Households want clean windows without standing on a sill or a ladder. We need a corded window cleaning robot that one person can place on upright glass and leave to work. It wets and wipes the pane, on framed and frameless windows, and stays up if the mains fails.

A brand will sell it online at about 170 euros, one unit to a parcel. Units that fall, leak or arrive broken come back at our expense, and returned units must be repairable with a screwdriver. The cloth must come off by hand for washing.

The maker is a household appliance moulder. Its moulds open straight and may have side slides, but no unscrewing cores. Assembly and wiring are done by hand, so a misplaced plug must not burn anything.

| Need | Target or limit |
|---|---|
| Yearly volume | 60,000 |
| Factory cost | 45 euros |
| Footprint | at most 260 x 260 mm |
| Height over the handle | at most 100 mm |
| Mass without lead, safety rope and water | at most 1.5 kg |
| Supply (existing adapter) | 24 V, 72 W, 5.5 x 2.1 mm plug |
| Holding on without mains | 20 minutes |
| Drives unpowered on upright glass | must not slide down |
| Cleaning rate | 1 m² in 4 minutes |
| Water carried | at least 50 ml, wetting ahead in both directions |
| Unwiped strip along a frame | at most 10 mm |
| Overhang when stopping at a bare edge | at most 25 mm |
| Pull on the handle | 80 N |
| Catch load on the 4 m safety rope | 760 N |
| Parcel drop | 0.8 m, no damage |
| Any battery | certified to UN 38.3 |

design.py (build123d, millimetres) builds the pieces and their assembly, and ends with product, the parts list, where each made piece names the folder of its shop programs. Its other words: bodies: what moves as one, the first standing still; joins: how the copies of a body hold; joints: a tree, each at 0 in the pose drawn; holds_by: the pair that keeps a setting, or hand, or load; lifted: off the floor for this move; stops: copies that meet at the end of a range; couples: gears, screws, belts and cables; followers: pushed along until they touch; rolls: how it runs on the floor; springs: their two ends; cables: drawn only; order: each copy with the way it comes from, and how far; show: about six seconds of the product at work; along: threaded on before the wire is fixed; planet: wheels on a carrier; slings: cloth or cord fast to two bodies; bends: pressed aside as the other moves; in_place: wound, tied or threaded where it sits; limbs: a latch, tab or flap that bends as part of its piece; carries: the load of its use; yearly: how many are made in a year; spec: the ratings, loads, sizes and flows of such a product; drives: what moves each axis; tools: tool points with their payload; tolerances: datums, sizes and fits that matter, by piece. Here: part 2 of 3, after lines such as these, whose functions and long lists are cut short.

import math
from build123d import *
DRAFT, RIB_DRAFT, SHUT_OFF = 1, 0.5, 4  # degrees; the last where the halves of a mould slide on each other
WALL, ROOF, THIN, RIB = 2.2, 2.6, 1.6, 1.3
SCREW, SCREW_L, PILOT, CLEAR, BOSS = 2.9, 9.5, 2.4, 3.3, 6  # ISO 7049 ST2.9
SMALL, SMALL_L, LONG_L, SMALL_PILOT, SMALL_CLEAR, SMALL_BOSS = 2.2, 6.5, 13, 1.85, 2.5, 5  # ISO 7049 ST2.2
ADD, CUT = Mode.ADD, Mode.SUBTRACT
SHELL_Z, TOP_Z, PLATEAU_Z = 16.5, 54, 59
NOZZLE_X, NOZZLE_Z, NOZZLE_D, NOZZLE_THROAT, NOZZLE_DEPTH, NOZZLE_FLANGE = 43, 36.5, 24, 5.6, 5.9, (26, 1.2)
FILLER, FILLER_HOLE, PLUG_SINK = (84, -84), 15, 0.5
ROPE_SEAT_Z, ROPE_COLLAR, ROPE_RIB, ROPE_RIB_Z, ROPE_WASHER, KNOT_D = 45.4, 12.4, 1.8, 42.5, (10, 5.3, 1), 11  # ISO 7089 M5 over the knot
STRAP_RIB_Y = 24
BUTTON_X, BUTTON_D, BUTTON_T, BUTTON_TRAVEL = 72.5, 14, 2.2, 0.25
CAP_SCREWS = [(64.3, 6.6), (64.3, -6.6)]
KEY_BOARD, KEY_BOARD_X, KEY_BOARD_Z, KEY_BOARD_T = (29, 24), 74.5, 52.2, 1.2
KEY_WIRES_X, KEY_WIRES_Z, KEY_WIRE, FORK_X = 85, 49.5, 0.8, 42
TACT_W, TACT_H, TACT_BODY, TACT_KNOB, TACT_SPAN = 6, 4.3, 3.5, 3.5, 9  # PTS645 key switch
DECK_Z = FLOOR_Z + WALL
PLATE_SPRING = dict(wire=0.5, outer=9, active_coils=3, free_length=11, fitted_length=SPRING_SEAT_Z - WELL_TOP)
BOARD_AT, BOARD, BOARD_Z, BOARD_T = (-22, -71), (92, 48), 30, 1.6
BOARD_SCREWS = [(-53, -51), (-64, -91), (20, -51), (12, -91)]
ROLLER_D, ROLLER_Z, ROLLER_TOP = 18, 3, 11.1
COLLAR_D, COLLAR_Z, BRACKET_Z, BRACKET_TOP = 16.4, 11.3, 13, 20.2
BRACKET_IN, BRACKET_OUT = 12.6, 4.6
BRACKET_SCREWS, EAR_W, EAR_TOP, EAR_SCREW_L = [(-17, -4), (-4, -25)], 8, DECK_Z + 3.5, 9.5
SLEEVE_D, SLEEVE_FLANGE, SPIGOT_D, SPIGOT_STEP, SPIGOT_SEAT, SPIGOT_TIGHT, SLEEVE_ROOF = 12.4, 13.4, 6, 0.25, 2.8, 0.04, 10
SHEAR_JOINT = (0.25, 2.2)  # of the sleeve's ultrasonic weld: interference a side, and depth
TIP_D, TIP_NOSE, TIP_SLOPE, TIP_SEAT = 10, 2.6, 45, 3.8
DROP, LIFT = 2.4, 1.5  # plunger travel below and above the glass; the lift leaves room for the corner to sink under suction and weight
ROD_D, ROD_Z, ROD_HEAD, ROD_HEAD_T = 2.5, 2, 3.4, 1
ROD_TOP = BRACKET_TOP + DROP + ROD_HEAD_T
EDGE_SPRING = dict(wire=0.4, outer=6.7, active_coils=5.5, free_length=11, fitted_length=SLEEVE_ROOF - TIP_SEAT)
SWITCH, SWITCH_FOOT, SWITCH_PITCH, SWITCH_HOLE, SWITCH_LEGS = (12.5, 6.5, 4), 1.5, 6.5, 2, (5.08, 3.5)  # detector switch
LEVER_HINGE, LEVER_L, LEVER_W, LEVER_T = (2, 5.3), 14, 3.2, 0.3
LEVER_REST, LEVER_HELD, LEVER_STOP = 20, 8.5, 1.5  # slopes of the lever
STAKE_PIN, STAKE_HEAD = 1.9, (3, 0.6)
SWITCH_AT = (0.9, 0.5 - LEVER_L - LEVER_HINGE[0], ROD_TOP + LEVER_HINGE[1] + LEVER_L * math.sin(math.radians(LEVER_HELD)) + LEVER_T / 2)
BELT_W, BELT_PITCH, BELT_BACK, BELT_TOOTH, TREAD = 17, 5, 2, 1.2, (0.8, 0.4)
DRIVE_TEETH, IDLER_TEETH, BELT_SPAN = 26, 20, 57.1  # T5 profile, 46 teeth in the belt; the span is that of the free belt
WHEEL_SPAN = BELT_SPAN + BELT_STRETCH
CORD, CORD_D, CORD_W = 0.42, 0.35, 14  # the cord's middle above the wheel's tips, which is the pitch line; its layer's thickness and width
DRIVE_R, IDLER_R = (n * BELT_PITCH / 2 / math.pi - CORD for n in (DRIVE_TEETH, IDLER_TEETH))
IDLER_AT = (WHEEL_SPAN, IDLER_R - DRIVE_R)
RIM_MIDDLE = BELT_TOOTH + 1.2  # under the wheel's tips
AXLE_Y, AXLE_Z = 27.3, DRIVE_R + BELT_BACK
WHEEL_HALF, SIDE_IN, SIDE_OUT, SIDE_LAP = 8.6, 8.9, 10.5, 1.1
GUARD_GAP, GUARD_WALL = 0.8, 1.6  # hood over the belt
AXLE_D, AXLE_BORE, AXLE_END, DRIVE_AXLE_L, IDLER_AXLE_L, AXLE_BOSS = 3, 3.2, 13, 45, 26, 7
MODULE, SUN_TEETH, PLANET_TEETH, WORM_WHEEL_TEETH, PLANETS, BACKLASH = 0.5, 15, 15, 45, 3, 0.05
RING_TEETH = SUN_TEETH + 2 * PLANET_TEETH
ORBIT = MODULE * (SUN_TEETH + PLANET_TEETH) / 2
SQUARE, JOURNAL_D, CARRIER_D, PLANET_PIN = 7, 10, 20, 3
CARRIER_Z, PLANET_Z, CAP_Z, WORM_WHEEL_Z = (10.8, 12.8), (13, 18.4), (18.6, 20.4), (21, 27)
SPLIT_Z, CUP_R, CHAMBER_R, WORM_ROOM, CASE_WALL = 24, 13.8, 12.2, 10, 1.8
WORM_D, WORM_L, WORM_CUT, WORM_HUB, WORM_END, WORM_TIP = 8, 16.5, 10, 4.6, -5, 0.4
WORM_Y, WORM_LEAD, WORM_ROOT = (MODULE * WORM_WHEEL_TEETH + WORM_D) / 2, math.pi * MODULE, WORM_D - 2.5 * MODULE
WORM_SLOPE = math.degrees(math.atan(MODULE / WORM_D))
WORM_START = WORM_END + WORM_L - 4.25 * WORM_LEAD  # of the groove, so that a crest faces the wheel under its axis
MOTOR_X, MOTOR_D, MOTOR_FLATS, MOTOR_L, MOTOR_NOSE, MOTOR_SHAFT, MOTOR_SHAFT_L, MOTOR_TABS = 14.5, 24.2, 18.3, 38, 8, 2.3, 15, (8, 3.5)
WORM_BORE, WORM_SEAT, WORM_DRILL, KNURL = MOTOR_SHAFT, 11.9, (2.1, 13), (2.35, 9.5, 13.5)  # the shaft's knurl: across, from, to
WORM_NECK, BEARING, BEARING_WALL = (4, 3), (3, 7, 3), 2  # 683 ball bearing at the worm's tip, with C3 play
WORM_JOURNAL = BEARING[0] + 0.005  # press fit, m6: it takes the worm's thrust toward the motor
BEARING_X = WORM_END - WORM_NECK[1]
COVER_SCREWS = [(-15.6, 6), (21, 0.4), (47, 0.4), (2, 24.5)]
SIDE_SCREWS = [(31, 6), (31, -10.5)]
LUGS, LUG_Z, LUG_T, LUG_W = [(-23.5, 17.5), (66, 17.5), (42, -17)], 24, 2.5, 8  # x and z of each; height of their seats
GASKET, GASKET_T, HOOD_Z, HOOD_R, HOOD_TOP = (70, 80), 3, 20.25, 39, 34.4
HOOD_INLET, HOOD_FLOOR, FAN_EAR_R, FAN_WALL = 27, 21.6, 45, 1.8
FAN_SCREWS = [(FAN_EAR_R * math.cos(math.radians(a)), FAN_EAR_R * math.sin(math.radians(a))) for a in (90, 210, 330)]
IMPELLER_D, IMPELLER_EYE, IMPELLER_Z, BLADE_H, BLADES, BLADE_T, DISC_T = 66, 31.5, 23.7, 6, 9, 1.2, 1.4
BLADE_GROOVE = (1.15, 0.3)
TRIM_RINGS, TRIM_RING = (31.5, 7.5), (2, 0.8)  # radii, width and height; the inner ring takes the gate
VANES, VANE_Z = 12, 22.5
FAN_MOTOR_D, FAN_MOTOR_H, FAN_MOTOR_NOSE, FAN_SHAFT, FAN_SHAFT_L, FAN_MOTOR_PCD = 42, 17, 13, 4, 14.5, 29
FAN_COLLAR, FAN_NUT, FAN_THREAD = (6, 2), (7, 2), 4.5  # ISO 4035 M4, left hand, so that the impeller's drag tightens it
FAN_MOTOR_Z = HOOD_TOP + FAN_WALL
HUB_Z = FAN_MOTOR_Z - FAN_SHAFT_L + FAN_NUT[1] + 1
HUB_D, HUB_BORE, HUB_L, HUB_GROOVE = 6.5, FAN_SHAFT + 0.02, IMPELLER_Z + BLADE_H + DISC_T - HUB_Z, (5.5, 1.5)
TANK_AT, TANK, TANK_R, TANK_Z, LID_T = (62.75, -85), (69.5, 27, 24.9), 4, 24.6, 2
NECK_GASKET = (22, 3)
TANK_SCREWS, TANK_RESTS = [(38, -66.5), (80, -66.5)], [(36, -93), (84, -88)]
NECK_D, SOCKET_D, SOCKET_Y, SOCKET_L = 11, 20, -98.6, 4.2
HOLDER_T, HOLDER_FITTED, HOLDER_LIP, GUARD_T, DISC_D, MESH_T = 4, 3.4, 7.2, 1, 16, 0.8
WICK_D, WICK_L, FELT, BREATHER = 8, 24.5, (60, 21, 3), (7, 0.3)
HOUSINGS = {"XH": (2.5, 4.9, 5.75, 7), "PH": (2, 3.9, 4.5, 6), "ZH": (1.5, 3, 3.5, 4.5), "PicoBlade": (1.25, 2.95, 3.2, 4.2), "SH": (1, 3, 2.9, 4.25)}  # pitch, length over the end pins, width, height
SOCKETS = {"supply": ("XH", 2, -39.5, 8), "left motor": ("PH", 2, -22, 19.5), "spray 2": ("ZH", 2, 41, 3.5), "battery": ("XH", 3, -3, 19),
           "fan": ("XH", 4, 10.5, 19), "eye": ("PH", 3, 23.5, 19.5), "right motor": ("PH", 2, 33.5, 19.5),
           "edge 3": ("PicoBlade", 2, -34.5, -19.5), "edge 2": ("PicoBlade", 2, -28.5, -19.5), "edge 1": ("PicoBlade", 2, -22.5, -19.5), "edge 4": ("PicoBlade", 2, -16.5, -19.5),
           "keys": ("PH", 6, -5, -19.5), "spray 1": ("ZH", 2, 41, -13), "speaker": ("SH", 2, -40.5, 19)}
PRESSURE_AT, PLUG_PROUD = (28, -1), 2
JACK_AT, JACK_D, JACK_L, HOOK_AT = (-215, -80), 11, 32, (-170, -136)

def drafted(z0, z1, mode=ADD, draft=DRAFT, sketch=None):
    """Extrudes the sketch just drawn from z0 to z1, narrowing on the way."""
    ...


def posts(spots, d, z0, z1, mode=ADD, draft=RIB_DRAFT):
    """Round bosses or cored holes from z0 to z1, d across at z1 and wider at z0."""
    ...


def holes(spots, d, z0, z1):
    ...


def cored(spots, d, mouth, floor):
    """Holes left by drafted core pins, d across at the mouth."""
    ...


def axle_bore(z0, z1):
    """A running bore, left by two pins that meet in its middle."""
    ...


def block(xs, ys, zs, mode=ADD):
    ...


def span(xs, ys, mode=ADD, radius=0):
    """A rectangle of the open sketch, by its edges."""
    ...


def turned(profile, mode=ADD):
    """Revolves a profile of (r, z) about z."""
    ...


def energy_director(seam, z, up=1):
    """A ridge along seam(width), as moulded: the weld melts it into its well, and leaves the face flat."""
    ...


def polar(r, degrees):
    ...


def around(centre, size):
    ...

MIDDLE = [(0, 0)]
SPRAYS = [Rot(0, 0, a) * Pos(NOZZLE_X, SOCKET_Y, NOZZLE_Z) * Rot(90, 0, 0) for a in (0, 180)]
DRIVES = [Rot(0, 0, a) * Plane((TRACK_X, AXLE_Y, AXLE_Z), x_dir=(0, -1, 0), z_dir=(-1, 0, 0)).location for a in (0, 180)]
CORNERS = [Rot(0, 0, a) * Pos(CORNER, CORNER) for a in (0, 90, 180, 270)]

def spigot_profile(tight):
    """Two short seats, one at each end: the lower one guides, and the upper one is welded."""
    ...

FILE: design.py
def make_corner_bracket(staked=True, welded=True):
    """The sleeve is welded into a land at the top of its bore, and the ends of its two pins are melted over the switch."""
    wall, pins = SWITCH_AT[0] - SWITCH[2], [(s * SWITCH_PITCH / 2, 0) for s in (1, -1)]
    with BuildPart() as bracket:
        # The block leans a little, which drafts its outer faces upward and its inner faces downward
        with BuildSketch(Plane.XY.offset(BRACKET_Z)) as foot:
            span((-BRACKET_IN + 0.15, BRACKET_OUT), (-BRACKET_IN + 0.15, BRACKET_OUT))
            fillet(foot.vertices().sort_by(Axis((0, 0, 0), (1, 1, 0)))[-1], BRACKET_OUT)
        rise = Vector(-0.13, -0.13, BRACKET_TOP - BRACKET_Z)
        extrude(amount=rise.length, dir=rise.normalized())
        turned([(0, COLLAR_Z), (COLLAR_D / 2, COLLAR_Z), (COLLAR_D / 2, BRACKET_Z - 0.7), (COLLAR_D / 2 - 0.7, BRACKET_Z), (0, BRACKET_Z)])
        with BuildSketch(Plane.XY.offset(COLLAR_Z)):  # no chamfer under the block
            Circle(COLLAR_D / 2)
            span((-BRACKET_IN, BRACKET_OUT), (-BRACKET_IN, BRACKET_OUT), Mode.INTERSECT)
        extrude(amount=BRACKET_Z - COLLAR_Z)
        with BuildSketch():
            span((-BRACKET_IN + 1.8, BRACKET_OUT - 1.8), (-BRACKET_IN + 1.8, BRACKET_OUT - 1.8))
            Circle(SPIGOT_D / 2 + 1.7, mode=CUT)
            span((0, BRACKET_OUT), (-5.5, BRACKET_OUT), CUT)
            span((-5.5, BRACKET_OUT), (0, BRACKET_OUT), CUT)
        drafted(COLLAR_Z, BRACKET_TOP - 1.8, CUT)
        for lap, z in ((1, DECK_Z), (5, EAR_TOP)):  # ears, which lap over the block
            with BuildSketch():
                for x, y in BRACKET_SCREWS:
                    span(*[(v - EAR_W / 2, max(v + EAR_W / 2, lap - BRACKET_IN)) for v in (x, y)], radius=0.8)
            drafted(BRACKET_TOP, z)
        holes(BRACKET_SCREWS, SMALL_CLEAR, DECK_Z, EAR_TOP)
        if welded:
            turned([(0, COLLAR_Z), *spigot_profile(0), (SPIGOT_D / 2, BRACKET_TOP), (0, BRACKET_TOP)], CUT)
        else:  # as moulded: the land melts into the room under it
            guide, land = SPIGOT_D / 2 + SPIGOT_STEP, SPIGOT_D / 2 + SPIGOT_TIGHT - SHEAR_JOINT[0]
            turned([(0, COLLAR_Z), (guide, COLLAR_Z), (guide, BRACKET_TOP - SPIGOT_SEAT), (land, BRACKET_TOP - SHEAR_JOINT[1]), (land, BRACKET_TOP), (0, BRACKET_TOP)], CUT)
        with BuildSketch():  # wall and pins for the switch
            span((wall - 2, wall), around(SWITCH_AT[1], SWITCH[0] - 0.4))
        drafted(BRACKET_TOP, SWITCH_AT[2] + 2, draft=RIB_DRAFT)
        with Locations(SWITCH_PLACE):
            posts(pins, STAKE_PIN, SWITCH[2] + 0.5, 0, draft=0)
            head = STAKE_HEAD if staked else (STAKE_PIN, STAKE_HEAD[1] * (STAKE_HEAD[0] / STAKE_PIN) ** 2)
            posts(pins, head[0], 0, -head[1], draft=0)
    return bracket.part


def make_sleeve():
    bore, guide, spigot = TIP_D / 2 + 0.2, ROD_D / 2 + 0.15, SPIGOT_D / 2 + SPIGOT_TIGHT
    with BuildPart() as sleeve:
        turned([(bore + 0.1, ROLLER_Z), (SLEEVE_FLANGE / 2, ROLLER_Z), (SLEEVE_FLANGE / 2, ROLLER_Z + 1.2), (SLEEVE_D / 2 + 0.07, ROLLER_Z + 1.2), (SLEEVE_D / 2, COLLAR_Z),
                *spigot_profile(spigot - SPIGOT_D / 2), (spigot, BRACKET_TOP - 0.6), (spigot - 0.4, BRACKET_TOP), (guide, BRACKET_TOP), (guide + 0.1, SLEEVE_ROOF),
                (bore - 1.3, SLEEVE_ROOF), (bore - 1.2, SLEEVE_ROOF + 0.35), (bore, SLEEVE_ROOF + 0.35)])
    return sleeve.part


def make_roller():
    bore = SLEEVE_D / 2 + 0.22
    with BuildPart() as roller:
        turned([(SLEEVE_FLANGE / 2 + 0.55, ROLLER_Z), (ROLLER_D / 2, ROLLER_Z), (ROLLER_D / 2 - 0.1, ROLLER_TOP), (bore, ROLLER_TOP), (bore + 0.07, ROLLER_Z + 1.35), (SLEEVE_FLANGE / 2 + 0.55, ROLLER_Z + 1.35)])
        fillet([e for e in roller.edges().filter_by(GeomType.CIRCLE) if e.radius > ROLLER_D / 2 - 0.2], 0.6)
    return roller.part


def make_plunger():
    """The flank of its dome is a ramp that rises past the drop and the sinking of its corner: on it the plunger climbs back onto the glass."""
    r, top, slope = TIP_D / 2, SLEEVE_ROOF - LIFT, math.radians(TIP_SLOPE)
    flank = (TIP_NOSE * math.sin(slope), TIP_NOSE * (1 - math.cos(slope)))
    with BuildPart() as plunger:
        with BuildSketch(Plane.XZ):
            with BuildLine():
                RadiusArc((0, 0), flank, -TIP_NOSE)
                Polyline(flank, (r - 0.07, flank[1] + (r - 0.07 - flank[0]) * math.tan(slope)), (r, top), (0, top), (0, 0))
            make_face()
        revolve(axis=Axis.Z)
        posts(MIDDLE, EDGE_SPRING["outer"] + 0.5, top, TIP_SEAT, CUT)  # seat of the spring
        posts(MIDDLE, 4.6, TIP_SEAT, top)
        holes(MIDDLE, ROD_D - 0.08, ROD_Z, top)
        posts(MIDDLE, ROD_D - 0.08, top, top - 0.4, CUT, 30)
    return plunger.part


ROD_PROFILE = [(0, ROD_Z), (ROD_D / 2 - 0.3, ROD_Z), (ROD_D / 2, ROD_Z + 0.5), (ROD_D / 2, ROD_TOP - ROD_HEAD_T), (ROD_HEAD / 2, ROD_TOP - ROD_HEAD_T),
               (ROD_HEAD / 2, ROD_TOP - 0.2), (ROD_HEAD / 2 - 0.2, ROD_TOP), (0, ROD_TOP)]


def make_plunger_rod():
    """Its head holds the switch's lever up, and stops the drop on the sleeve."""
    with BuildPart() as rod:
        turned(ROD_PROFILE)
    return rod.part


def coil(spring):
    with BuildPart() as tube:
        posts(MIDDLE, spring["outer"], 0, spring["fitted_length"], draft=0)
        holes(MIDDLE, spring["outer"] - 2 * spring["wire"], 0, spring["fitted_length"])
    return tube.part


def make_edge_spring():
    return coil(EDGE_SPRING)


def make_plate_spring():
    return coil(PLATE_SPRING)


SWITCH_PLACE = Plane(SWITCH_AT, x_dir=(0, 1, 0), z_dir=(-1, 0, 0)).location


def make_edge_switch():
    with BuildPart() as case:
        block(around(0, SWITCH[0]), (-SWITCH_FOOT, SWITCH[1] - SWITCH_FOOT), (0, SWITCH[2]))
        chamfer(case.edges().filter_by(Axis.Z), 0.4)
        holes([(s * SWITCH_PITCH / 2, 0) for s in (1, -1)], SWITCH_HOLE, 0, SWITCH[2])
        holes([LEVER_HINGE], 1.3, *around(SWITCH[2] / 2, LEVER_W + 0.2))
        with Locations((0, -SWITCH_FOOT - SWITCH_LEGS[1] / 2, SWITCH[2] / 2)), GridLocations(SWITCH_LEGS[0], 0, 3, 1):
            Box(0.5, SWITCH_LEGS[1], 1.2)
    return case.part


def make_switch_lever():
    with BuildPart() as lever:
        with Locations(Location((*LEVER_HINGE, SWITCH[2] / 2), (0, 0, LEVER_HELD))):
            Cylinder(0.6, LEVER_W)
            block((0, LEVER_L), around(0, LEVER_T), around(0, LEVER_W))
    return lever.part


# ================================================================ track modules

def gear_outline(teeth, thin=BACKLASH, tip=1.0, root=1.25, phase=0.0):
    """Involute teeth, 20 degrees; thin is taken off each tooth at the pitch circle."""
    pitch = MODULE * teeth / 2
    base, outer, inner = pitch * math.cos(math.radians(20)), pitch + tip * MODULE, pitch - root * MODULE
    involute = lambda r: math.sqrt((r / base) ** 2 - 1) - math.acos(base / r)
    half = lambda r: math.degrees((math.pi * MODULE / 2 - thin) / (2 * pitch) + involute(pitch) - involute(max(r, base)))
    start = max(base, inner)
    flank = (start, (2 * start + outer) / 3, outer)
    with BuildSketch() as outline:
        with BuildLine():
            for k in range(teeth):
                a = phase + 360 * k / teeth
                for s in (-1, 1):
                    ThreePointArc(*[polar(r, a + s * half(r)) for r in flank])
                    if inner < start:
                        Line(polar(inner, a + s * half(start)), polar(start, a + s * half(start)))
                Line(polar(outer, a - half(outer)), polar(outer, a + half(outer)))
                Line(polar(inner, a + half(start)), polar(inner, a + 360 / teeth - half(start)))
        make_face()
    return outline.sketch


def track_outline(grow, apart=WHEEL_SPAN):
    """The loop round both wheels, grow outside their tips."""
    upper = 90 + 2 * math.degrees(math.atan2(IDLER_AT[1], apart))
    a, b = DRIVE_R + grow, IDLER_R + grow
    on_idler = lambda angle: Vector(apart, IDLER_AT[1]) + Vector(*polar(b, angle))
    with BuildSketch() as outline:
        with BuildLine():
            ThreePointArc(polar(a, upper), polar(a, 180), polar(a, 270))
            Line(polar(a, 270), on_idler(270))
            ThreePointArc(on_idler(270), on_idler(0), on_idler(upper))
            Line(on_idler(upper), polar(a, upper))
        make_face()
    return outline.sketch


def guard_outline():
    """Round the part of the belt that runs above the chassis' floor."""
    with BuildSketch() as outline:
        add(track_outline(BELT_BACK + GUARD_GAP + GUARD_WALL))
        span(around(0, 4 * WHEEL_SPAN), (DECK_Z + 0.3 - AXLE_Z, WHEEL_SPAN), Mode.INTERSECT)
    return outline.sketch


def belt_stations(first=0.0):
    """A place at each tooth of the belt, or first beyond it, on the wheels' tip line, with y pointing into the loop."""
    wrap = math.pi + 2 * math.atan2(IDLER_AT[1], BELT_SPAN)
    runs = [(BELT_SPAN, 0), (wrap * (IDLER_R + CORD), IDLER_R + CORD), (BELT_SPAN, 0), ((2 * math.pi - wrap) * (DRIVE_R + CORD), DRIVE_R + CORD)]
    along = lambda s, r: Pos(0, r) * Rot(0, 0, math.degrees(s / r)) * Pos(0, -r) if r else Pos(s, 0)
    start, done, places = Pos(0, -DRIVE_R - CORD), 0, []
    for length, r in runs:
        while (s := first + len(places) * BELT_PITCH - done) < length - 0.1:
            places.append(start * along(s, r) * Pos(0, CORD))
        start, done = start * along(length, r), done + length
    return places


def make_belt_cord():
    with BuildPart() as cord:
        with BuildSketch():
            add(track_outline(CORD + CORD_D / 2, BELT_SPAN))
            add(track_outline(CORD - CORD_D / 2, BELT_SPAN), mode=CUT)
        extrude(amount=CORD_W / 2, both=True)
    return cord.part


def make_track_belt():
    """At its free length, and so drawn a little into both wheels."""
    with BuildPart() as belt:
        with BuildSketch():
            add(track_outline(BELT_BACK, BELT_SPAN))
            add(track_outline(0, BELT_SPAN), mode=CUT)
            with Locations(*belt_stations()):
                Polygon((-1.4, -0.4), (1.4, -0.4), (0.85, BELT_TOOTH), (-0.85, BELT_TOOTH), align=None)
                span(around(0, TREAD[0]), around(-BELT_BACK, 2 * TREAD[1]), CUT)
            with Locations(*belt_stations(BELT_PITCH / 2)):  # left by the mandrel's noses, which carry the cord
                span(around(0, 0.6), (CORD_D / 2 - CORD - 0.02, 0.3), CUT)
        extrude(amount=BELT_W / 2, both=True)
        add(make_belt_cord(), mode=CUT)
    return belt.part


def toothed_wheel(teeth, r, phase, hub):
    """Rim and hub drafted from the middle, with a web between them."""
    floor = r - BELT_TOOTH - 0.2
    groove = [(r, -1.6), (floor, -1.05), (floor, 1.05), (r, 1.6)]
    with BuildPart() as wheel:
        with BuildSketch():
            Polygon(*[polar(at, phase + 360 * k / teeth + math.degrees(side / at)) for k in range(teeth) for at, side in groove], align=None)
        drafted(0, WHEEL_HALF, draft=RIB_DRAFT)
        turned([(hub / 2 + 0.15, 1), (floor - 2.15, 1), (floor - 2, WHEEL_HALF), (hub / 2, WHEEL_HALF)], CUT)
        mirror(about=Plane.XY)
    return wheel.part


def make_drive_wheel():
    with BuildPart() as wheel:
        add(toothed_wheel(DRIVE_TEETH, DRIVE_R, 270, 12.6))
        with BuildSketch():
            RectangleRounded(SQUARE + 0.2, SQUARE + 0.2, 0.8)
        drafted(WHEEL_HALF, -WHEEL_HALF, CUT, RIB_DRAFT)
    return wheel.part


def make_idler():
    with BuildPart() as wheel:
        add(toothed_wheel(IDLER_TEETH, IDLER_R, 270 - math.degrees(BELT_SPAN % BELT_PITCH / (IDLER_R + CORD)), AXLE_BOSS))
        axle_bore(-WHEEL_HALF, WHEEL_HALF)
    return wheel.part


PLANET_SPOTS = [polar(ORBIT, 360 * k / PLANETS) for k in range(PLANETS)]


def make_carrier():
    """Planet carrier with the square shaft that turns the drive wheel."""
    with BuildPart() as carrier:
        posts(MIDDLE, CARRIER_D, *CARRIER_Z, draft=0)
        posts(MIDDLE, JOURNAL_D, CARRIER_Z[0], WHEEL_HALF, draft=0)
        with BuildSketch():
            RectangleRounded(SQUARE, SQUARE, 1)
        drafted(WHEEL_HALF, -WHEEL_HALF, draft=RIB_DRAFT)
        posts(PLANET_SPOTS, PLANET_PIN, CARRIER_Z[1], CAP_Z[0], draft=0)
        posts(PLANET_SPOTS, PLANET_PIN - 0.5, CAP_Z[0], CAP_Z[1], draft=0)
        chamfer(carrier.edges().group_by(Axis.Z)[-1], 0.3)
        axle_bore(-WHEEL_HALF, CARRIER_Z[1])
    return carrier.part


def make_carrier_cap():
    """Lies on the shoulders of the planets' pins, captive under the worm wheel, and keeps the planets off it."""
    with BuildPart() as cap:
        posts(MIDDLE, CARRIER_D, *CAP_Z, draft=0)
        holes(MIDDLE, MODULE * (SUN_TEETH + 2) + 0.4, *CAP_Z)
        with BuildSketch(Plane.XY.offset(CAP_Z[0])), Locations(*PLANET_SPOTS):  # the marks of the planets' gates run here
            Circle(PLANET_PIN / 2 + 1.7)
            Circle(PLANET_PIN / 2 + 0.3, mode=CUT)
        extrude(amount=0.35, mode=CUT)
        holes(PLANET_SPOTS, PLANET_PIN - 0.35, *CAP_Z)
    return cap.part


def make_planet():
    with BuildPart() as planet:
        extrude(Pos(0, 0, PLANET_Z[0]) * gear_outline(PLANET_TEETH), PLANET_Z[1] - PLANET_Z[0])
        holes(MIDDLE, PLANET_PIN + 0.15, *PLANET_Z)
    return planet.part


def make_worm_wheel(hobbed=True):
    """Worm wheel and sun in one. The wheel's teeth are helical, right hand, at the worm's lead angle; the backlash comes off the worm."""
    low, high = WORM_WHEEL_Z
    pitch = MODULE * WORM_WHEEL_TEETH / 2
    twist = math.degrees(math.tan(math.radians(WORM_SLOPE)) / pitch)  # a mm of the face
    with BuildPart() as wheel:
        if hobbed:
            loft([Pos(0, 0, z) * gear_outline(WORM_WHEEL_TEETH, 0, phase=90 + 180 / WORM_WHEEL_TEETH + twist * (z - SPLIT_Z)) for z in WORM_WHEEL_Z], ruled=True)
        else:
            posts(MIDDLE, 2 * (pitch + MODULE) - 0.05, high, low)
        extrude(Pos(0, 0, PLANET_Z[0]) * gear_outline(SUN_TEETH), low - PLANET_Z[0])
        turned([(3.4, low + 2.2), (8.8, low + 2.2), (9, high), (3.2, high)], CUT)
        axle_bore(PLANET_Z[0], high)
    return wheel.part


WORM_PLACE = Plane((WORM_END + WORM_L, WORM_Y, SPLIT_Z), x_dir=(0, 0, 1), z_dir=(-1, 0, 0)).location
BEARING_PLACE = WORM_PLACE * Pos(0, 0, WORM_L + WORM_NECK[1])
MOTOR_PLACE = Plane((MOTOR_X, WORM_Y, SPLIT_Z), x_dir=(0, 0, 1), z_dir=(-1, 0, 0)).location


def make_worm():
    """Single start, right hand, 3.6 degrees: it locks itself. It is pushed over the shaft's knurl as far as the step in its bore."""
    tip, root = WORM_D / 2 + MODULE, WORM_ROOT / 2
    neck, journal, drill = WORM_NECK[0] / 2, WORM_JOURNAL / 2, WORM_DRILL[0] / 2
    shoulder, end = WORM_L + WORM_NECK[1], WORM_L + WORM_NECK[1] + BEARING[2]
    mouth = WORM_TIP / 2 + (tip + 0.1 - root) * math.tan(math.radians(20))
    with BuildPart() as one_turn:
        with BuildSketch(Plane.XZ):
            Polygon((root, -WORM_TIP / 2), (tip + 0.1, -mouth), (tip + 0.1, mouth), (root, WORM_TIP / 2), align=None)
        sweep(path=Helix(WORM_LEAD, WORM_LEAD, WORM_D / 2, mode=Mode.PRIVATE), is_frenet=True)
    with BuildPart() as worm:
        turned([(0, 0), (WORM_HUB / 2, 0), (WORM_HUB / 2, WORM_L - WORM_CUT), (tip, WORM_L - WORM_CUT), (tip, WORM_L), (0, WORM_L)])
        for k in range(9):
            add(Pos(0, 0, WORM_START + k * WORM_LEAD) * one_turn.part, mode=CUT)
        turned([(0, WORM_L), (neck, WORM_L), (neck, shoulder), (journal, shoulder), (journal, end), (journal - 0.3, end + 0.3), (0, end + 0.3)])
        turned([(0, 0), (WORM_BORE / 2 + 0.3, 0), (WORM_BORE / 2, 0.3), (WORM_BORE / 2, WORM_SEAT), (drill, WORM_SEAT), (drill, WORM_DRILL[1]), (0, WORM_DRILL[1] + 0.6 * drill)], CUT)
    return worm.part


def make_bearing_inner():
    with BuildPart() as ring:
        posts(MIDDLE, 4.3, 0, BEARING[2], draft=0)
        holes(MIDDLE, BEARING[0], 0, BEARING[2])
    return ring.part


def make_bearing_outer():
    """With its balls and shields."""
    with BuildPart() as ring:
        posts(MIDDLE, BEARING[1], 0, BEARING[2], draft=0)
        holes(MIDDLE, 4.4, 0, BEARING[2])
        for face in (0, BEARING[2]):
            holes(MIDDLE, 5.8, *around(face, 0.6))
    return ring.part


def make_drive_motor():
    with BuildPart() as motor:
        with BuildSketch():
            Circle(MOTOR_D / 2)
            Rectangle(MOTOR_D, MOTOR_FLATS, mode=Mode.INTERSECT)
        extrude(amount=-MOTOR_L)
        fillet(motor.edges().group_by(Axis.Z)[-1], 0.9)
        posts(MIDDLE, MOTOR_NOSE, -MOTOR_L - 1.5, 2, draft=0)
        holes(MIDDLE, MOTOR_SHAFT + 0.04, -MOTOR_L - 1.5, 2)  # open behind, so that the shaft is backed up while the worm goes on
        with Locations((0, 0, -MOTOR_L - MOTOR_TABS[1] / 2)), GridLocations(2 * MOTOR_TABS[0], 0, 2, 1):
            Box(0.4, 2.4, MOTOR_TABS[1])
    return motor.part


def make_drive_shaft():
    with BuildPart() as shaft:
        posts(MIDDLE, MOTOR_SHAFT, -MOTOR_L - 1.5, MOTOR_SHAFT_L, draft=0)
        chamfer(shaft.edges().group_by(Axis.Z)[-1], 0.2)
        with Locations((0, 0, sum(KNURL[1:]) / 2)), PolarLocations(0, 4, angular_range=180):
            Box(KNURL[0], 0.2, KNURL[2] - KNURL[1])
    return shaft.part


def gear_room(grow):
    """Round the worm wheel and the worm; grow = 0 is the room itself."""
    with BuildSketch() as outline:
        Circle(CHAMBER_R + grow)
        span((WORM_END - 1.3 - grow, MOTOR_X - CASE_WALL + grow), around(WORM_Y, WORM_ROOM + 2 * grow))
        span((0, MOTOR_X - CASE_WALL + grow), (3 - grow, WORM_Y))
    return outline.sketch


def bearing_block(grow=0.0):
    with BuildSketch() as outline:
        span((BEARING_X - BEARING[2] - BEARING_WALL - grow, WORM_END), around(WORM_Y, WORM_ROOM + 2 * (CUP_R - CHAMBER_R + grow)), radius=3 + grow)
    return outline.sketch


def bearing_seat():
    """Half in the case and half in the cover: it holds the outer ring both ways, and so takes the worm's thrust off the motor."""
    with Locations(BEARING_PLACE):
        holes(MIDDLE, BEARING[1], -0.03, BEARING[2] + 0.03)
        holes(MIDDLE, BEARING[1] - 1.6, -WORM_NECK[1], BEARING[2] + 0.6)


def motor_room(grow):
    with BuildSketch() as outline:
        span((MOTOR_X - 0.05 - grow, MOTOR_X + MOTOR_L + 0.25 + grow), around(WORM_Y, MOTOR_FLATS + 0.3 + 2 * grow))
    return outline.sketch


def terminal_notch():
    with BuildSketch() as outline:
        span(around(MOTOR_X + MOTOR_L + 1, 5), around(WORM_Y, MOTOR_NOSE + 0.6))
    return outline.sketch


def ear_outline():
    """Bosses of the cover's screws, each webbed to the case."""
    with BuildSketch() as outline:
        for (x, y), (u, v) in zip(COVER_SCREWS, ((-11, 4.2), (COVER_SCREWS[1][0], 4), (COVER_SCREWS[2][0], 4), (COVER_SCREWS[3][0], 19.5))):
            SlotCenterPoint(((x + u) / 2, (y + v) / 2), (x, y), SMALL_BOSS + 0.4)
    return outline.sketch


def lug(x, z):
    """Stands out from a side plate, and is screwed to the chassis."""
    root, tip, seat = math.copysign(SIDE_OUT, z), z + math.copysign(LUG_W / 2 - 0.5, z), LUG_Z - AXLE_Z
    thick = LUG_T + 2 * abs(z - root) * math.tan(math.radians(RIB_DRAFT))
    with BuildPart() as ear:
        with BuildSketch():
            span(around(x, LUG_W), around(seat + LUG_T / 2, thick))
        drafted(root, tip, draft=RIB_DRAFT)
        chamfer(ear.edges().filter_by(Axis.Y).group_by(Axis.Z)[-1 if z > 0 else 0], 2)
        with Locations(Plane((x, seat, z), z_dir=(0, 1, 0))):
            holes(MIDDLE, CLEAR, -1, LUG_T + 1)
    return ear.part


MOTOR_PADS = [(MOTOR_X + 6, WORM_Y), (MOTOR_X + MOTOR_L - 9, WORM_Y)]


def make_inner_case():
    """Side plate, ring gear and the lower halves of gear and motor rooms."""
    with BuildPart() as case:
        with BuildSketch(Plane.XY.offset(SIDE_IN)):
            add([track_outline(SIDE_LAP), guard_outline()])
            span((-9, MOTOR_X + MOTOR_L + 3), (0, 26.6), radius=2)
            span((LUGS[0][0] - LUG_W / 2 - 0.5, LUGS[1][0] + LUG_W / 2 + 0.5), (-1, 9.5), radius=2)
        extrude(amount=SIDE_OUT - SIDE_IN)
        with BuildSketch():
            add([gear_room(CUP_R - CHAMBER_R + 0.2), motor_room(CASE_WALL + 0.2), bearing_block(0.2)])
        drafted(SIDE_OUT, SPLIT_Z)
        posts(COVER_SCREWS, SMALL_BOSS, SIDE_OUT, SPLIT_Z)
        with BuildSketch():
            span((COVER_SCREWS[0][0], -CHAMBER_R), around(COVER_SCREWS[0][1] - 0.6, 3))
            for x, y in COVER_SCREWS[1:]:
                span(around(x, 2.4), (y, y + math.copysign(4.6, WORM_Y - y)))
        drafted(SIDE_OUT, SPLIT_Z - 0.5, draft=RIB_DRAFT)
        posts(COVER_SCREWS[::2], SMALL_BOSS - 1.2, SPLIT_Z, SPLIT_Z + 0.8, draft=10)  # pilots for the cover
        with BuildSketch():
            add(gear_room(0))
        drafted(SPLIT_Z, PLANET_Z[1], CUT)
        with BuildSketch():
            add(gear_room(-0.15))
            Circle(CUP_R, mode=CUT)
        drafted(PLANET_Z[1], SIDE_OUT, CUT)
        extrude(Pos(0, 0, SIDE_OUT) * gear_outline(RING_TEETH, -BACKLASH, 1.25, 0.7), PLANET_Z[1] - SIDE_OUT, mode=CUT)
        with BuildSketch():
            add(motor_room(0))
        drafted(SPLIT_Z, SIDE_OUT, CUT, RIB_DRAFT)
        with Locations(MOTOR_PLACE):
            holes(MIDDLE, MOTOR_NOSE + 0.1, -1, 3)
        bearing_seat()
        with BuildSketch():  # cored under the bearing
            span(around(BEARING_X - BEARING[2] / 2, BEARING[2] + 0.4), around(WORM_Y + 0.5, BEARING[1] + 0.6), radius=1)
        drafted(SIDE_IN, SPLIT_Z - BEARING[1] / 2 - BEARING_WALL, CUT)
        with BuildSketch():
            add(terminal_notch())
        drafted(SPLIT_Z, SPLIT_Z - MOTOR_TABS[0] - 2, CUT, SHUT_OFF)
        posts(MOTOR_PADS, 3, SIDE_OUT, SPLIT_Z - MOTOR_D / 2)
        cored(COVER_SCREWS, SMALL_PILOT, SPLIT_Z + 0.8, SPLIT_Z - 5.2)
        cored(COVER_SCREWS, 2.4, SIDE_IN, SPLIT_Z - 8)  # keeps the bosses from sinking
        holes(MIDDLE, JOURNAL_D + 0.4, SIDE_IN, SIDE_OUT)
        posts([IDLER_AT], AXLE_BOSS, SIDE_OUT, AXLE_END + 1.6)
        holes([IDLER_AT], AXLE_D + 0.05, SIDE_IN, AXLE_END + 0.2)
        posts(SIDE_SCREWS, BOSS, SIDE_IN, 0)
        cored(SIDE_SCREWS, PILOT, 0, SIDE_IN)
        add([lug(x, z) for x, z in LUGS[:2]])
    return case.part

def make_outer_case():
    with BuildPart() as case:
        with BuildSketch(Plane.XY.offset(-SIDE_OUT)):
            add([track_outline(SIDE_LAP), guard_outline()])
        extrude(amount=SIDE_OUT - SIDE_IN)
        fillet(case.edges().group_by(Axis.Z)[0], 0.8)
        with BuildSketch():  # hood that keeps wires off the belt, and the belt's water out of the housing
            add(guard_outline())
            add(track_outline(BELT_BACK + GUARD_GAP), mode=CUT)
        drafted(-SIDE_IN, SIDE_IN - 0.15)
        posts([(0, 0), IDLER_AT], AXLE_BOSS, -SIDE_OUT, -AXLE_END - 1.6)
        with BuildSketch(Plane.XY.offset(-SIDE_IN)):  # the marks of the wheels' gates run in these grooves
            for spot, r in (((0, 0), DRIVE_R), (IDLER_AT, IDLER_R)):
                with Locations(spot):
                    Circle(r - RIM_MIDDLE + 1.3)
                    Circle(r - RIM_MIDDLE - 1.3, mode=CUT)
        extrude(amount=-0.4, mode=CUT)
        holes([(0, 0), IDLER_AT], AXLE_D - 0.05, -AXLE_END, -SIDE_IN)
        posts(SIDE_SCREWS, BOSS + 3, -SIDE_IN, 1.2)  # spacers, which centre on the inner case's bosses
        posts(SIDE_SCREWS, BOSS + 0.15, 1.2, 0, CUT, 8)
        posts(SIDE_SCREWS, BOSS, -SIDE_OUT, -2, CUT)
        holes(SIDE_SCREWS, CLEAR, -2, 0)
        with BuildSketch():  # shoe that holds the belt on the glass between the wheels
            span((15, WHEEL_SPAN - 13), (-DRIVE_R + BELT_TOOTH + 0.1, -DRIVE_R + BELT_TOOTH + 1.9), radius=0.6)
        drafted(-SIDE_IN, BELT_W / 2, draft=RIB_DRAFT)
        add(lug(*LUGS[2]))
    return case.part


def make_gear_cover():
    """Closes the gears in and clamps the motor."""
    gear_roof, motor_roof, axle_end = WORM_WHEEL_Z[1] + 1.9, SPLIT_Z + MOTOR_D / 2 + 0.5, DRIVE_AXLE_L - AXLE_END
    with BuildPart() as cover:
        with BuildSketch():
            add([gear_room(CUP_R - CHAMBER_R), bearing_block()])
        drafted(SPLIT_Z, gear_roof + THIN)
        with BuildSketch():
            add(motor_room(CASE_WALL))
        drafted(SPLIT_Z, motor_roof + THIN, draft=RIB_DRAFT)
        extrude(Pos(0, 0, SPLIT_Z) * ear_outline(), 2)
        with BuildSketch():
            add(gear_room(0))
        drafted(SPLIT_Z, gear_roof, CUT)
        with BuildSketch():
            add(motor_room(0))
        drafted(SPLIT_Z, motor_roof, CUT, RIB_DRAFT)
        with Locations(MOTOR_PLACE):
            holes(MIDDLE, MOTOR_NOSE + 0.1, -1, 2.2)
        bearing_seat()
        with BuildSketch():
            add(terminal_notch())
        drafted(SPLIT_Z, SPLIT_Z + MOTOR_TABS[0] + 2, CUT, SHUT_OFF)
        posts(MOTOR_PADS, 3, motor_roof, SPLIT_Z + MOTOR_D / 2)
        posts(MIDDLE, AXLE_BOSS, gear_roof + THIN, axle_end + 1.6)
        posts(MIDDLE, AXLE_BOSS - 1, gear_roof, WORM_WHEEL_Z[1] + 0.15)
        posts(MIDDLE, AXLE_D + 0.05, WORM_WHEEL_Z[1], axle_end + 0.2, CUT, DRAFT)
        holes(COVER_SCREWS, SMALL_CLEAR, SPLIT_Z, SPLIT_Z + 2)
        posts(COVER_SCREWS[::2], SMALL_BOSS - 1.1, SPLIT_Z, SPLIT_Z + 0.9, CUT, 10)
    return cover.part


# ================================================================ fan

def fan_ears():
    with BuildSketch() as ears:
        with PolarLocations(FAN_EAR_R - 4, 3, 90):
            SlotCenterToCenter(8, 8)
        Circle(HOOD_R + 0.5, mode=CUT)
        with Locations(*FAN_SCREWS):
            Circle(CLEAR / 2, mode=CUT)
    return ears.sketch


def make_fan_hood():
    inlet, floor = HOOD_INLET / 2, HOOD_FLOOR
    with BuildPart() as hood:
        turned([(inlet + 1, HOOD_Z), (HOOD_R + THIN - 0.25, HOOD_Z), (HOOD_R + THIN, HOOD_TOP), (HOOD_R, HOOD_TOP), (HOOD_R - 0.23, floor),
                (inlet + 1.5, floor), (inlet + 1.4, floor + 2), (inlet, floor + 2), (inlet, HOOD_Z + 1)])
        extrude(Pos(0, 0, HOOD_TOP - FAN_WALL) * fan_ears(), FAN_WALL)
    return hood.part


def make_fan_gasket():
    """Lies under the hood's wall, close to its screws, where the floor does not bend away from it."""
    with BuildPart() as gasket:
        posts(MIDDLE, GASKET[1], 0, GASKET_T, draft=0)
        holes(MIDDLE, GASKET[0], 0, GASKET_T)
    return gasket.part


def hub_blank():
    r, (low, high) = HUB_D / 2, around(HUB_L / 2, HUB_GROOVE[1])
    with BuildPart() as blank:
        turned([(0, 0), (r, 0), (r, low), (HUB_GROOVE[0] / 2, low), (HUB_GROOVE[0] / 2, high), (r, high), (r, HUB_L), (0, HUB_L)])
    return blank.part


def make_impeller_hub():
    """Knurled and grooved for the plastic round it; the nut draws it against the shaft's collar, which sets the impeller's gap."""
    with BuildPart() as hub:
        add(hub_blank())
        holes(MIDDLE, HUB_BORE, 0, HUB_L)
        posts(MIDDLE, HUB_BORE, HUB_L, HUB_L - 0.3, CUT, 45)
    return hub.part


def blades(thick):
    eye, rim = IMPELLER_EYE / 2 + 2, IMPELLER_D / 2 - 1
    with BuildSketch() as outline, PolarLocations(0, BLADES):
        SlotArc(Edge.make_three_point_arc(polar(eye, 0), polar((eye + rim) / 2, -32), polar(rim, -55)), thick)
    return outline.sketch


def make_impeller():
    """Back plate with backward-curved blades; it turns anticlockwise from above. Once the shroud is welded on, it is balanced to G6.3 by milling the outer ring on its back."""
    top = IMPELLER_Z + BLADE_H
    with BuildPart() as impeller:
        posts(MIDDLE, IMPELLER_D, top, top + DISC_T, draft=0)
        with BuildSketch(Plane.XY.offset(top + DISC_T)):
            for r in TRIM_RINGS:
                Circle(r + TRIM_RING[0] / 2)
                Circle(r - TRIM_RING[0] / 2, mode=CUT)
        extrude(amount=TRIM_RING[1])
        drafted(top, IMPELLER_Z, draft=RIB_DRAFT, sketch=blades(BLADE_T))
        posts(MIDDLE, HUB_D + 4, top, HUB_Z + 0.3, draft=5)
        with Locations((0, 0, HUB_Z)):
            add(hub_blank(), mode=CUT)
    return impeller.part


def make_impeller_shroud(welded=True):
    """The blades' tips stand in its grooves, which centre it, and are welded there."""
    eye, face = IMPELLER_EYE / 2, IMPELLER_Z + BLADE_GROOVE[1]
    with BuildPart() as shroud:
        turned([(eye, IMPELLER_Z - 1.2), (IMPELLER_D / 2, IMPELLER_Z - 1.2), (IMPELLER_D / 2, face), (eye + 1.3, face), (eye + 1.1, IMPELLER_Z + 0.8), (eye, IMPELLER_Z + 0.8)])
        extrude(Pos(0, 0, IMPELLER_Z) * blades(BLADE_GROOVE[0]), BLADE_GROOVE[1], mode=CUT)
        if not welded:
            energy_director(blades, IMPELLER_Z)
    return shroud.part


FAN_MOTOR_SCREWS = [polar(FAN_MOTOR_PCD / 2, a) for a in (90, 210, 330)]


def make_diffuser():
    """Carries the motor, and leads the air up between its vanes."""
    tip = IMPELLER_D / 2
    with BuildPart() as diffuser:
        with BuildSketch(Plane.XY.offset(HOOD_TOP)):
            Circle(HOOD_R + THIN)
            Circle(HOOD_R - 0.4, mode=CUT)
            Circle(tip)
            with PolarLocations(0, VANES):
                SlotArc(Edge.make_three_point_arc(polar(tip - 1, -9), polar(tip + 3, 6), polar(HOOD_R, 16)), 1.8)
            add(fan_ears())
            Circle(FAN_MOTOR_NOSE / 2 + 0.1, mode=CUT)
            with Locations(*FAN_MOTOR_SCREWS):
                Circle(CLEAR / 2, mode=CUT)
        extrude(amount=FAN_WALL)
        with BuildSketch(), PolarLocations(0, VANES):
            SlotArc(Edge.make_three_point_arc(polar(tip + 1.7, 1.3), polar(tip + 3, 6), polar(HOOD_R - 1.1, 12.4)), 1.3)
        drafted(HOOD_TOP, VANE_Z)
    return diffuser.part


def make_fan_motor():
    with BuildPart() as motor:
        posts(MIDDLE, FAN_MOTOR_D, 0, FAN_MOTOR_H, draft=0)
        chamfer(motor.edges().group_by(Axis.Z)[-1], 1.5)
        posts(MIDDLE, FAN_MOTOR_NOSE, 0, -FAN_WALL, draft=0)
        holes(MIDDLE, FAN_SHAFT + 0.04, -FAN_WALL, FAN_MOTOR_H - 2)
        holes(FAN_MOTOR_SCREWS, 3, 0, 4.5)
    return motor.part


def make_fan_shaft():
    with BuildPart() as shaft:
        posts(MIDDLE, FAN_SHAFT, -FAN_SHAFT_L, FAN_MOTOR_H - 2.1, draft=0)
        chamfer(shaft.edges().group_by(Axis.Z)[0], 0.3)
        seat = HUB_Z + HUB_L - FAN_MOTOR_Z
        posts(MIDDLE, FAN_COLLAR[0], seat, seat + FAN_COLLAR[1], draft=0)
    return shaft.part


def make_fan_nut():
    with BuildPart() as nut:
        with BuildSketch():
            RegularPolygon(FAN_NUT[0] / 2, 6, major_radius=False)
            Circle(FAN_SHAFT / 2, mode=CUT)
        extrude(amount=FAN_NUT[1])
        r, corner = FAN_NUT[0] / 2, 0.58 * FAN_NUT[0]
        turned([(0, 0), (r, 0), (corner, 0.33), (corner, FAN_NUT[1] - 0.33), (r, FAN_NUT[1]), (0, FAN_NUT[1])], Mode.INTERSECT)
    return nut.part


# ================================================================ tanks and sprays

TANKS = [Rot(0, 0, a) * Pos(*TANK_AT, TANK_Z) for a in (0, 180)]
TANK_SOCKET = TANKS[0].inverse() * SPRAYS[0]
DISC_PLACE = Pos(0, 0, (HOLDER_T - MESH_T) / 2)
TANK_NECK = [(FILLER[0] - TANK_AT[0], FILLER[1] - TANK_AT[1])]


def make_tank():
    """36 ml."""
    length, width, high = TANK
    with BuildPart() as tank:
        with BuildSketch():
            RectangleRounded(length, width, TANK_R)
        drafted(0, high, draft=RIB_DRAFT)
        fillet(tank.edges().group_by(Axis.Z)[-1], 1.2)
        posts(TANK_NECK, NECK_D + 2 * THIN, high, TOP_Z - PLUG_SINK - TANK_Z)  # up through the shell to the plug's seat
        with Locations(TANK_SOCKET):
            posts(MIDDLE, SOCKET_D + 2.4, -1, SOCKET_L)
            holes(MIDDLE, SOCKET_D, 0, SOCKET_L)
            posts(MIDDLE, SOCKET_D, SOCKET_L, SOCKET_L - 0.5, CUT, 25)
            holes(MIDDLE, WICK_D - 0.2, -3, 0)
            block((-SOCKET_D, 0), around(0, 2.4), (0, SOCKET_L), CUT)  # way for the disc's leads
        with BuildSketch():
            RectangleRounded(length - 2 * THIN, width - 2 * THIN, TANK_R - THIN)
        drafted(0, high - THIN, CUT, RIB_DRAFT)
        cored(TANK_NECK, NECK_D, high - THIN, TOP_Z - TANK_Z)
        holes(MIDDLE, 1.5, high - THIN, high)  # lets air in under the breather
    return tank.part


def make_neck_gasket():
    """Squeezed between tank and shell, so that what is spilt in filling stays outside."""
    with BuildPart() as gasket:
        posts(MIDDLE, NECK_GASKET[0], 0, NECK_GASKET[1], draft=0)
        holes(MIDDLE, NECK_D + 2 * THIN, 0, NECK_GASKET[1])
    return gasket.part


def tank_seam(width):
    """Under the middle of the tank's wall."""
    with BuildSketch() as strip:
        for inset, mode in (((THIN - width) / 2, ADD), ((THIN + width) / 2, CUT)):
            RectangleRounded(TANK[0] - 2 * inset, TANK[1] - 2 * inset, TANK_R - inset, mode=mode)
    return strip.sketch


def make_tank_floor(welded=True):
    """Welded under the tank."""
    spots = [(x - TANK_AT[0], y - TANK_AT[1]) for x, y in TANK_SCREWS]
    inner = (TANK[0] - 2 * THIN - 0.2, TANK[1] - 2 * THIN - 0.2)
    with BuildPart() as floor:
        with BuildSketch():
            RectangleRounded(*TANK[:2], TANK_R)
            for x, y in spots:
                SlotCenterPoint((x, y - 4), (x, y), 7)
        extrude(amount=-LID_T)
        with BuildSketch():  # tongue that locates the tank
            RectangleRounded(*inner, TANK_R - THIN)
            RectangleRounded(inner[0] - 2.4, inner[1] - 2.4, 1.2, mode=CUT)
        drafted(0, 1.5)
        if not welded:
            energy_director(tank_seam, 0)
        holes(spots, SMALL_CLEAR, -LID_T, 0)
    return floor.part


def make_disc_holder():
    """Seals the disc to the tank and lets it ring."""
    r, (low, high) = SOCKET_D / 2 + 0.1, around(HOLDER_T / 2, MESH_T)
    with BuildPart() as holder:
        turned([(5.5, 0), (r, 0), (r, HOLDER_T), (HOLDER_LIP, HOLDER_T), (HOLDER_LIP, high), (DISC_D / 2, high), (DISC_D / 2, low), (5.5, low)])
        block((-SOCKET_D, 0), around(0, 2), (low, HOLDER_T), CUT)
    return holder.part


def make_spray_disc():
    with BuildPart() as disc:
        turned([(0, 0), (DISC_D / 2, 0), (DISC_D / 2, MESH_T), (3.8, MESH_T), (3.8, 0.1), (0, 0.1)])
    return disc.part


def socket_seam(width):
    with BuildSketch() as strip:
        Circle((SOCKET_D + 1.3 + width) / 2)
        Circle((SOCKET_D + 1.3 - width) / 2, mode=CUT)
    return strip.sketch


def make_disc_guard(welded=True):
    """Welded on the tank's socket; its ring squeezes the holder by 15%."""
    ring, rim, front = SOCKET_D / 2 - 0.1, SOCKET_D / 2 + 1.2, SOCKET_L + GUARD_T
    with BuildPart() as guard:
        turned([(4.5, SOCKET_L), (HOLDER_LIP - 0.2, SOCKET_L), (HOLDER_LIP, HOLDER_FITTED), (ring - 0.2, HOLDER_FITTED), (ring, SOCKET_L), (rim, SOCKET_L), (rim, front), (4.5, front)])
        if not welded:
            energy_director(socket_seam, SOCKET_L, -1)
    return guard.part


def make_wick():
    """Reaches from the felt to the back of the disc."""
    with BuildPart() as wick:
        posts(MIDDLE, WICK_D, 0, -WICK_L, draft=0)
    return wick.part


def make_tank_felt():
    """Lifts the water to the wick, whichever way up the robot hangs."""
    with BuildPart() as felt:
        with BuildSketch():
            RectangleRounded(*FELT[:2], 2)
        extrude(amount=FELT[2])
    return felt.part


def make_breather():
    with BuildPart() as breather:
        posts(MIDDLE, BREATHER[0], 0, BREATHER[1], draft=0)
    return breather.part


def make_nozzle():
    """The cone in the shell's wall, with its origin in the outer face. It is glued in from behind by a flange."""
    r, throat, flange, back = NOZZLE_D / 2, NOZZLE_THROAT / 2, NOZZLE_FLANGE[0] / 2, -WALL - NOZZLE_FLANGE[1]
    with BuildPart() as nozzle:
        turned([(throat, -NOZZLE_DEPTH), (throat + 1.3, -NOZZLE_DEPTH), (r - 1.6, -2), (r - 1.4, back), (flange, back), (flange - 0.05, -WALL), (r + 0.1, -WALL), (r, 0), (r - 0.9, 0), (throat, 0.7 - NOZZLE_DEPTH)])
    return nozzle.part


# ================================================================ boards, connectors and standard parts

def make_main_board():
    with BuildPart() as board:
        with BuildSketch():
            RectangleRounded(*BOARD, 2)
        extrude(amount=BOARD_T)
        holes([(x - BOARD_AT[0], y - BOARD_AT[1]) for x, y in BOARD_SCREWS], 3.2, 0, BOARD_T)
    return board.part


def make_button_board():
    with BuildPart() as board:
        with BuildSketch():
            RectangleRounded(*KEY_BOARD, 2)
        extrude(amount=KEY_BOARD_T)
        holes([(x - KEY_BOARD_X, y) for x, y in CAP_SCREWS], SMALL_CLEAR, 0, KEY_BOARD_T)
    return board.part


def make_tact_switch():
    with BuildPart() as body:
        block(around(0, TACT_W), around(0, TACT_W), (0, TACT_BODY))
        holes(MIDDLE, TACT_KNOB + 0.2, TACT_BODY - 0.8 - BUTTON_TRAVEL, TACT_BODY)
        with Locations((0, 0, 0.15)), GridLocations(4.5, 0, 2, 1):
            Box(0.7, TACT_SPAN, 0.3)
    return body.part


def make_tact_knob():
    with BuildPart() as knob:
        posts(MIDDLE, TACT_KNOB, TACT_BODY - 0.8, TACT_H, draft=0)
    return knob.part


def housing(kind, ways, inset):
    pitch, ends, width, _ = HOUSINGS[kind]
    return around(0, pitch * (ways - 1) + ends - 2 * inset), around(0, width - 2 * inset)


def make_socket(kind, ways):
    high = HOUSINGS[kind][3]
    with BuildPart() as socket:
        block(*housing(kind, ways, 0), (0, high))
        block(*housing(kind, ways, 0.6), (1.5, high), CUT)
        block((-0.7, 0.7), (0, -4), (2.5, high), CUT)  # keyway
    return socket.part


def make_plug(kind, ways):
    high = HOUSINGS[kind][3]
    with BuildPart() as plug:
        block(*housing(kind, ways, 0.59), (1.5, high))
        block(*housing(kind, ways, 0.2), (high, high + PLUG_PROUD))
        block((-0.6, 0.6), (0, 0.2 - HOUSINGS[kind][2] / 2), (2.7, high))  # key
    return plug.part


def make_supply_jack():
    """Inline socket for a 5.5 x 2.1 barrel plug."""
    with BuildPart() as jack:
        turned([(0, 0), (3, 0), (3.8, 9), (JACK_D / 2, 11), (JACK_D / 2, JACK_L), (2.8, JACK_L), (2.8, JACK_L - 10), (1, JACK_L - 10), (1, JACK_L - 2), (0, JACK_L - 2)])
    return jack.part


def make_knot():
    """Stopper knot at the rope's inner end."""
    with BuildPart() as knot:
        posts(MIDDLE, KNOT_D, 0, -KNOT_D, draft=0)
        fillet(knot.edges().filter_by(GeomType.CIRCLE), 1.5)
    return knot.part


def make_snap_hook():
    """DIN 5299 C 50 x 5 with its gate shut."""
    with BuildPart() as hook:
        with BuildLine():
            wide = CenterArc((31, -3.5), 10, -96.5, 186.5)
            narrow = CenterArc((2.5, 0), 6.5, 90, 173.5)
            Line(wide @ 1, narrow @ 0)
            Line(narrow @ 1, wide @ 0)
        with BuildSketch(Plane((2.5, 6.5, 0), z_dir=(1, 0, 0))):
            Circle(2.5)
        sweep(transition=Transition.ROUND)
    return hook.part


def make_screw(d, length, head, pointed=True):
    """Pan head with a cross recess."""
    high, point = 0.82 * d, (0.8 if pointed else 0.12) * d
    with BuildPart() as screw:
        turned([(0, -length), (0.1 * d if pointed else 0.38 * d, -length), (d / 2, point - length), (d / 2, 0), (head / 2, 0), (head / 2, 0.55 * high), (0.33 * head, high), (0, high)])
        with Locations((0, 0, high)), PolarLocations(0, 2, angular_range=180):
            Box(0.5 * head, 0.22 * d, high, mode=CUT)
    return screw.part


def make_pin(d, length):
    with BuildPart() as pin:
        posts(MIDDLE, d, 0, length, draft=0)
        chamfer(pin.edges().filter_by(GeomType.CIRCLE), d / 10)
    return pin.part


def make_washer(d, bore, thick):
    with BuildPart() as washer:
        posts(MIDDLE, d, 0, thick, draft=0)
        holes(MIDDLE, bore, 0, thick)
    return washer.part


# ================================================================ cables

def route(corners, d, finish):
    """A cable along straight runs, with bends of a little over three diameters."""
    spots = [Vector(*c) for c in corners]
    ways = [(b - a).normalized() for a, b in zip(spots, spots[1:])]
    through = [(spots[0], ways[0])]
    for corner, before, after in zip(spots[1:], ways, ways[1:]):
        radius, half = 3.3 * d, math.radians(before.get_angle(after)) / 2
        back, crest = radius * math.tan(half), (after - before) * radius * math.tan(half / 2) / (2 * math.cos(half))
        for spot, way in ((corner - before * back, before), (corner + crest, (before + after).normalized()), (corner + after * back, after)):
            if (spot - through[-1][0]).dot(way) > 0.5:
                through.append((spot, way))
    if (spots[-1] - through[-1][0]).length > 0.5:
        through.append((spots[-1], ways[-1]))
    return {"d": d, "finish": finish, "through": [["frame", [round(v, 2) for v in spot], [round(v, 3) for v in way]] for spot, way in through]}


def trailing(cable, stations):
    """The cable, and its free length beyond the robot."""
    return {**cable, "through": cable["through"] + [["frame", list(spot), list(way)] for spot, way in stations]}


def socket_place(name):
    return Pos(BOARD_AT[0] + SOCKETS[name][2], BOARD_AT[1] + SOCKETS[name][3], BOARD_Z + BOARD_T)


def sockets(kind, ways):
    return [socket_place(name) for name, socket in SOCKETS.items() if socket[:2] == (kind, ways)]


def harness(name, starts, plan, z, d, colours):
    """The wires of one plug: each leaves its part by its own start, follows the plan at its own height, and drops into its way."""
    kind, ways = SOCKETS[name][:2]
    pitch, high = HOUSINGS[kind][0], HOUSINGS[kind][3] + PLUG_PROUD
    wires = []
    for k, (start, colour) in enumerate(zip(starts, colours)):
        end, level = (socket_place(name) * Pos(pitch * (k - (ways - 1) / 2), 0, high)).position, z + k * d
        flat = [(start[-1][0], start[-1][1]), *plan, (end.X, end.Y)]
        wires.append(route([*start[:-1], *[(x, y, level) for x, y in flat], tuple(end)], d, colour + " PVC"))
    return wires


def at(place, *spot):
    return [round(v, 3) for v in (place * Pos(*spot)).position]


def way(place, *direction):
    return [round(b - a, 3) for a, b in zip(at(place, 0, 0, 0), at(place, *direction))]


def motor_leads(side):
    place = DRIVES[side] * MOTOR_PLACE
    return [[at(place, x, 0, -MOTOR_L - MOTOR_TABS[1] - out) for out in (0, 6)] for x in (MOTOR_TABS[0], -MOTOR_TABS[0])]


def switch_leads(corner):
    return [[at(CORNERS[corner] * SWITCH_PLACE, x, -SWITCH_FOOT - SWITCH_LEGS[1], SWITCH[2] / 2)] * 2 for x in (-SWITCH_LEGS[0], 0)]


def disc_leads(side):
    return [[at(SPRAYS[side], -out, y, HOLDER_T / 2 + 0.2) for out in (DISC_D / 2, 17 + y, 17 + y)] for y in (-0.45, 0.45)]


def key_wires():
    """Side by side and taut over the track's hood, then one above the other through the shell's fork; their slack lies beyond it."""
    pitch, ways, wires = HOUSINGS["PH"][0], SOCKETS["keys"][1], []
    for k in range(ways):
        aside, level = pitch * (k - (ways - 1) / 2), KEY_WIRES_Z + k * KEY_WIRE
        end = at(socket_place("keys"), aside, 0, HOUSINGS["PH"][3] + PLUG_PROUD)
        fork = [(FORK_X, y, level) for y in (10 - STRAP_RIB_Y, -STRAP_RIB_Y - 10)]
        over = [(x, y, KEY_WIRES_Z) for x, y in ((KEY_WIRES_X, -aside), (FORK_X + 12, -aside), (end[0], -70 - 0.2 * k), end[:2])]
        wires.append(route([(KEY_WIRES_X, -aside, KEY_BOARD_Z), *over[:2], *fork, *over[2:], end], KEY_WIRE, "grey PVC" if k else "red PVC"))
    return wires
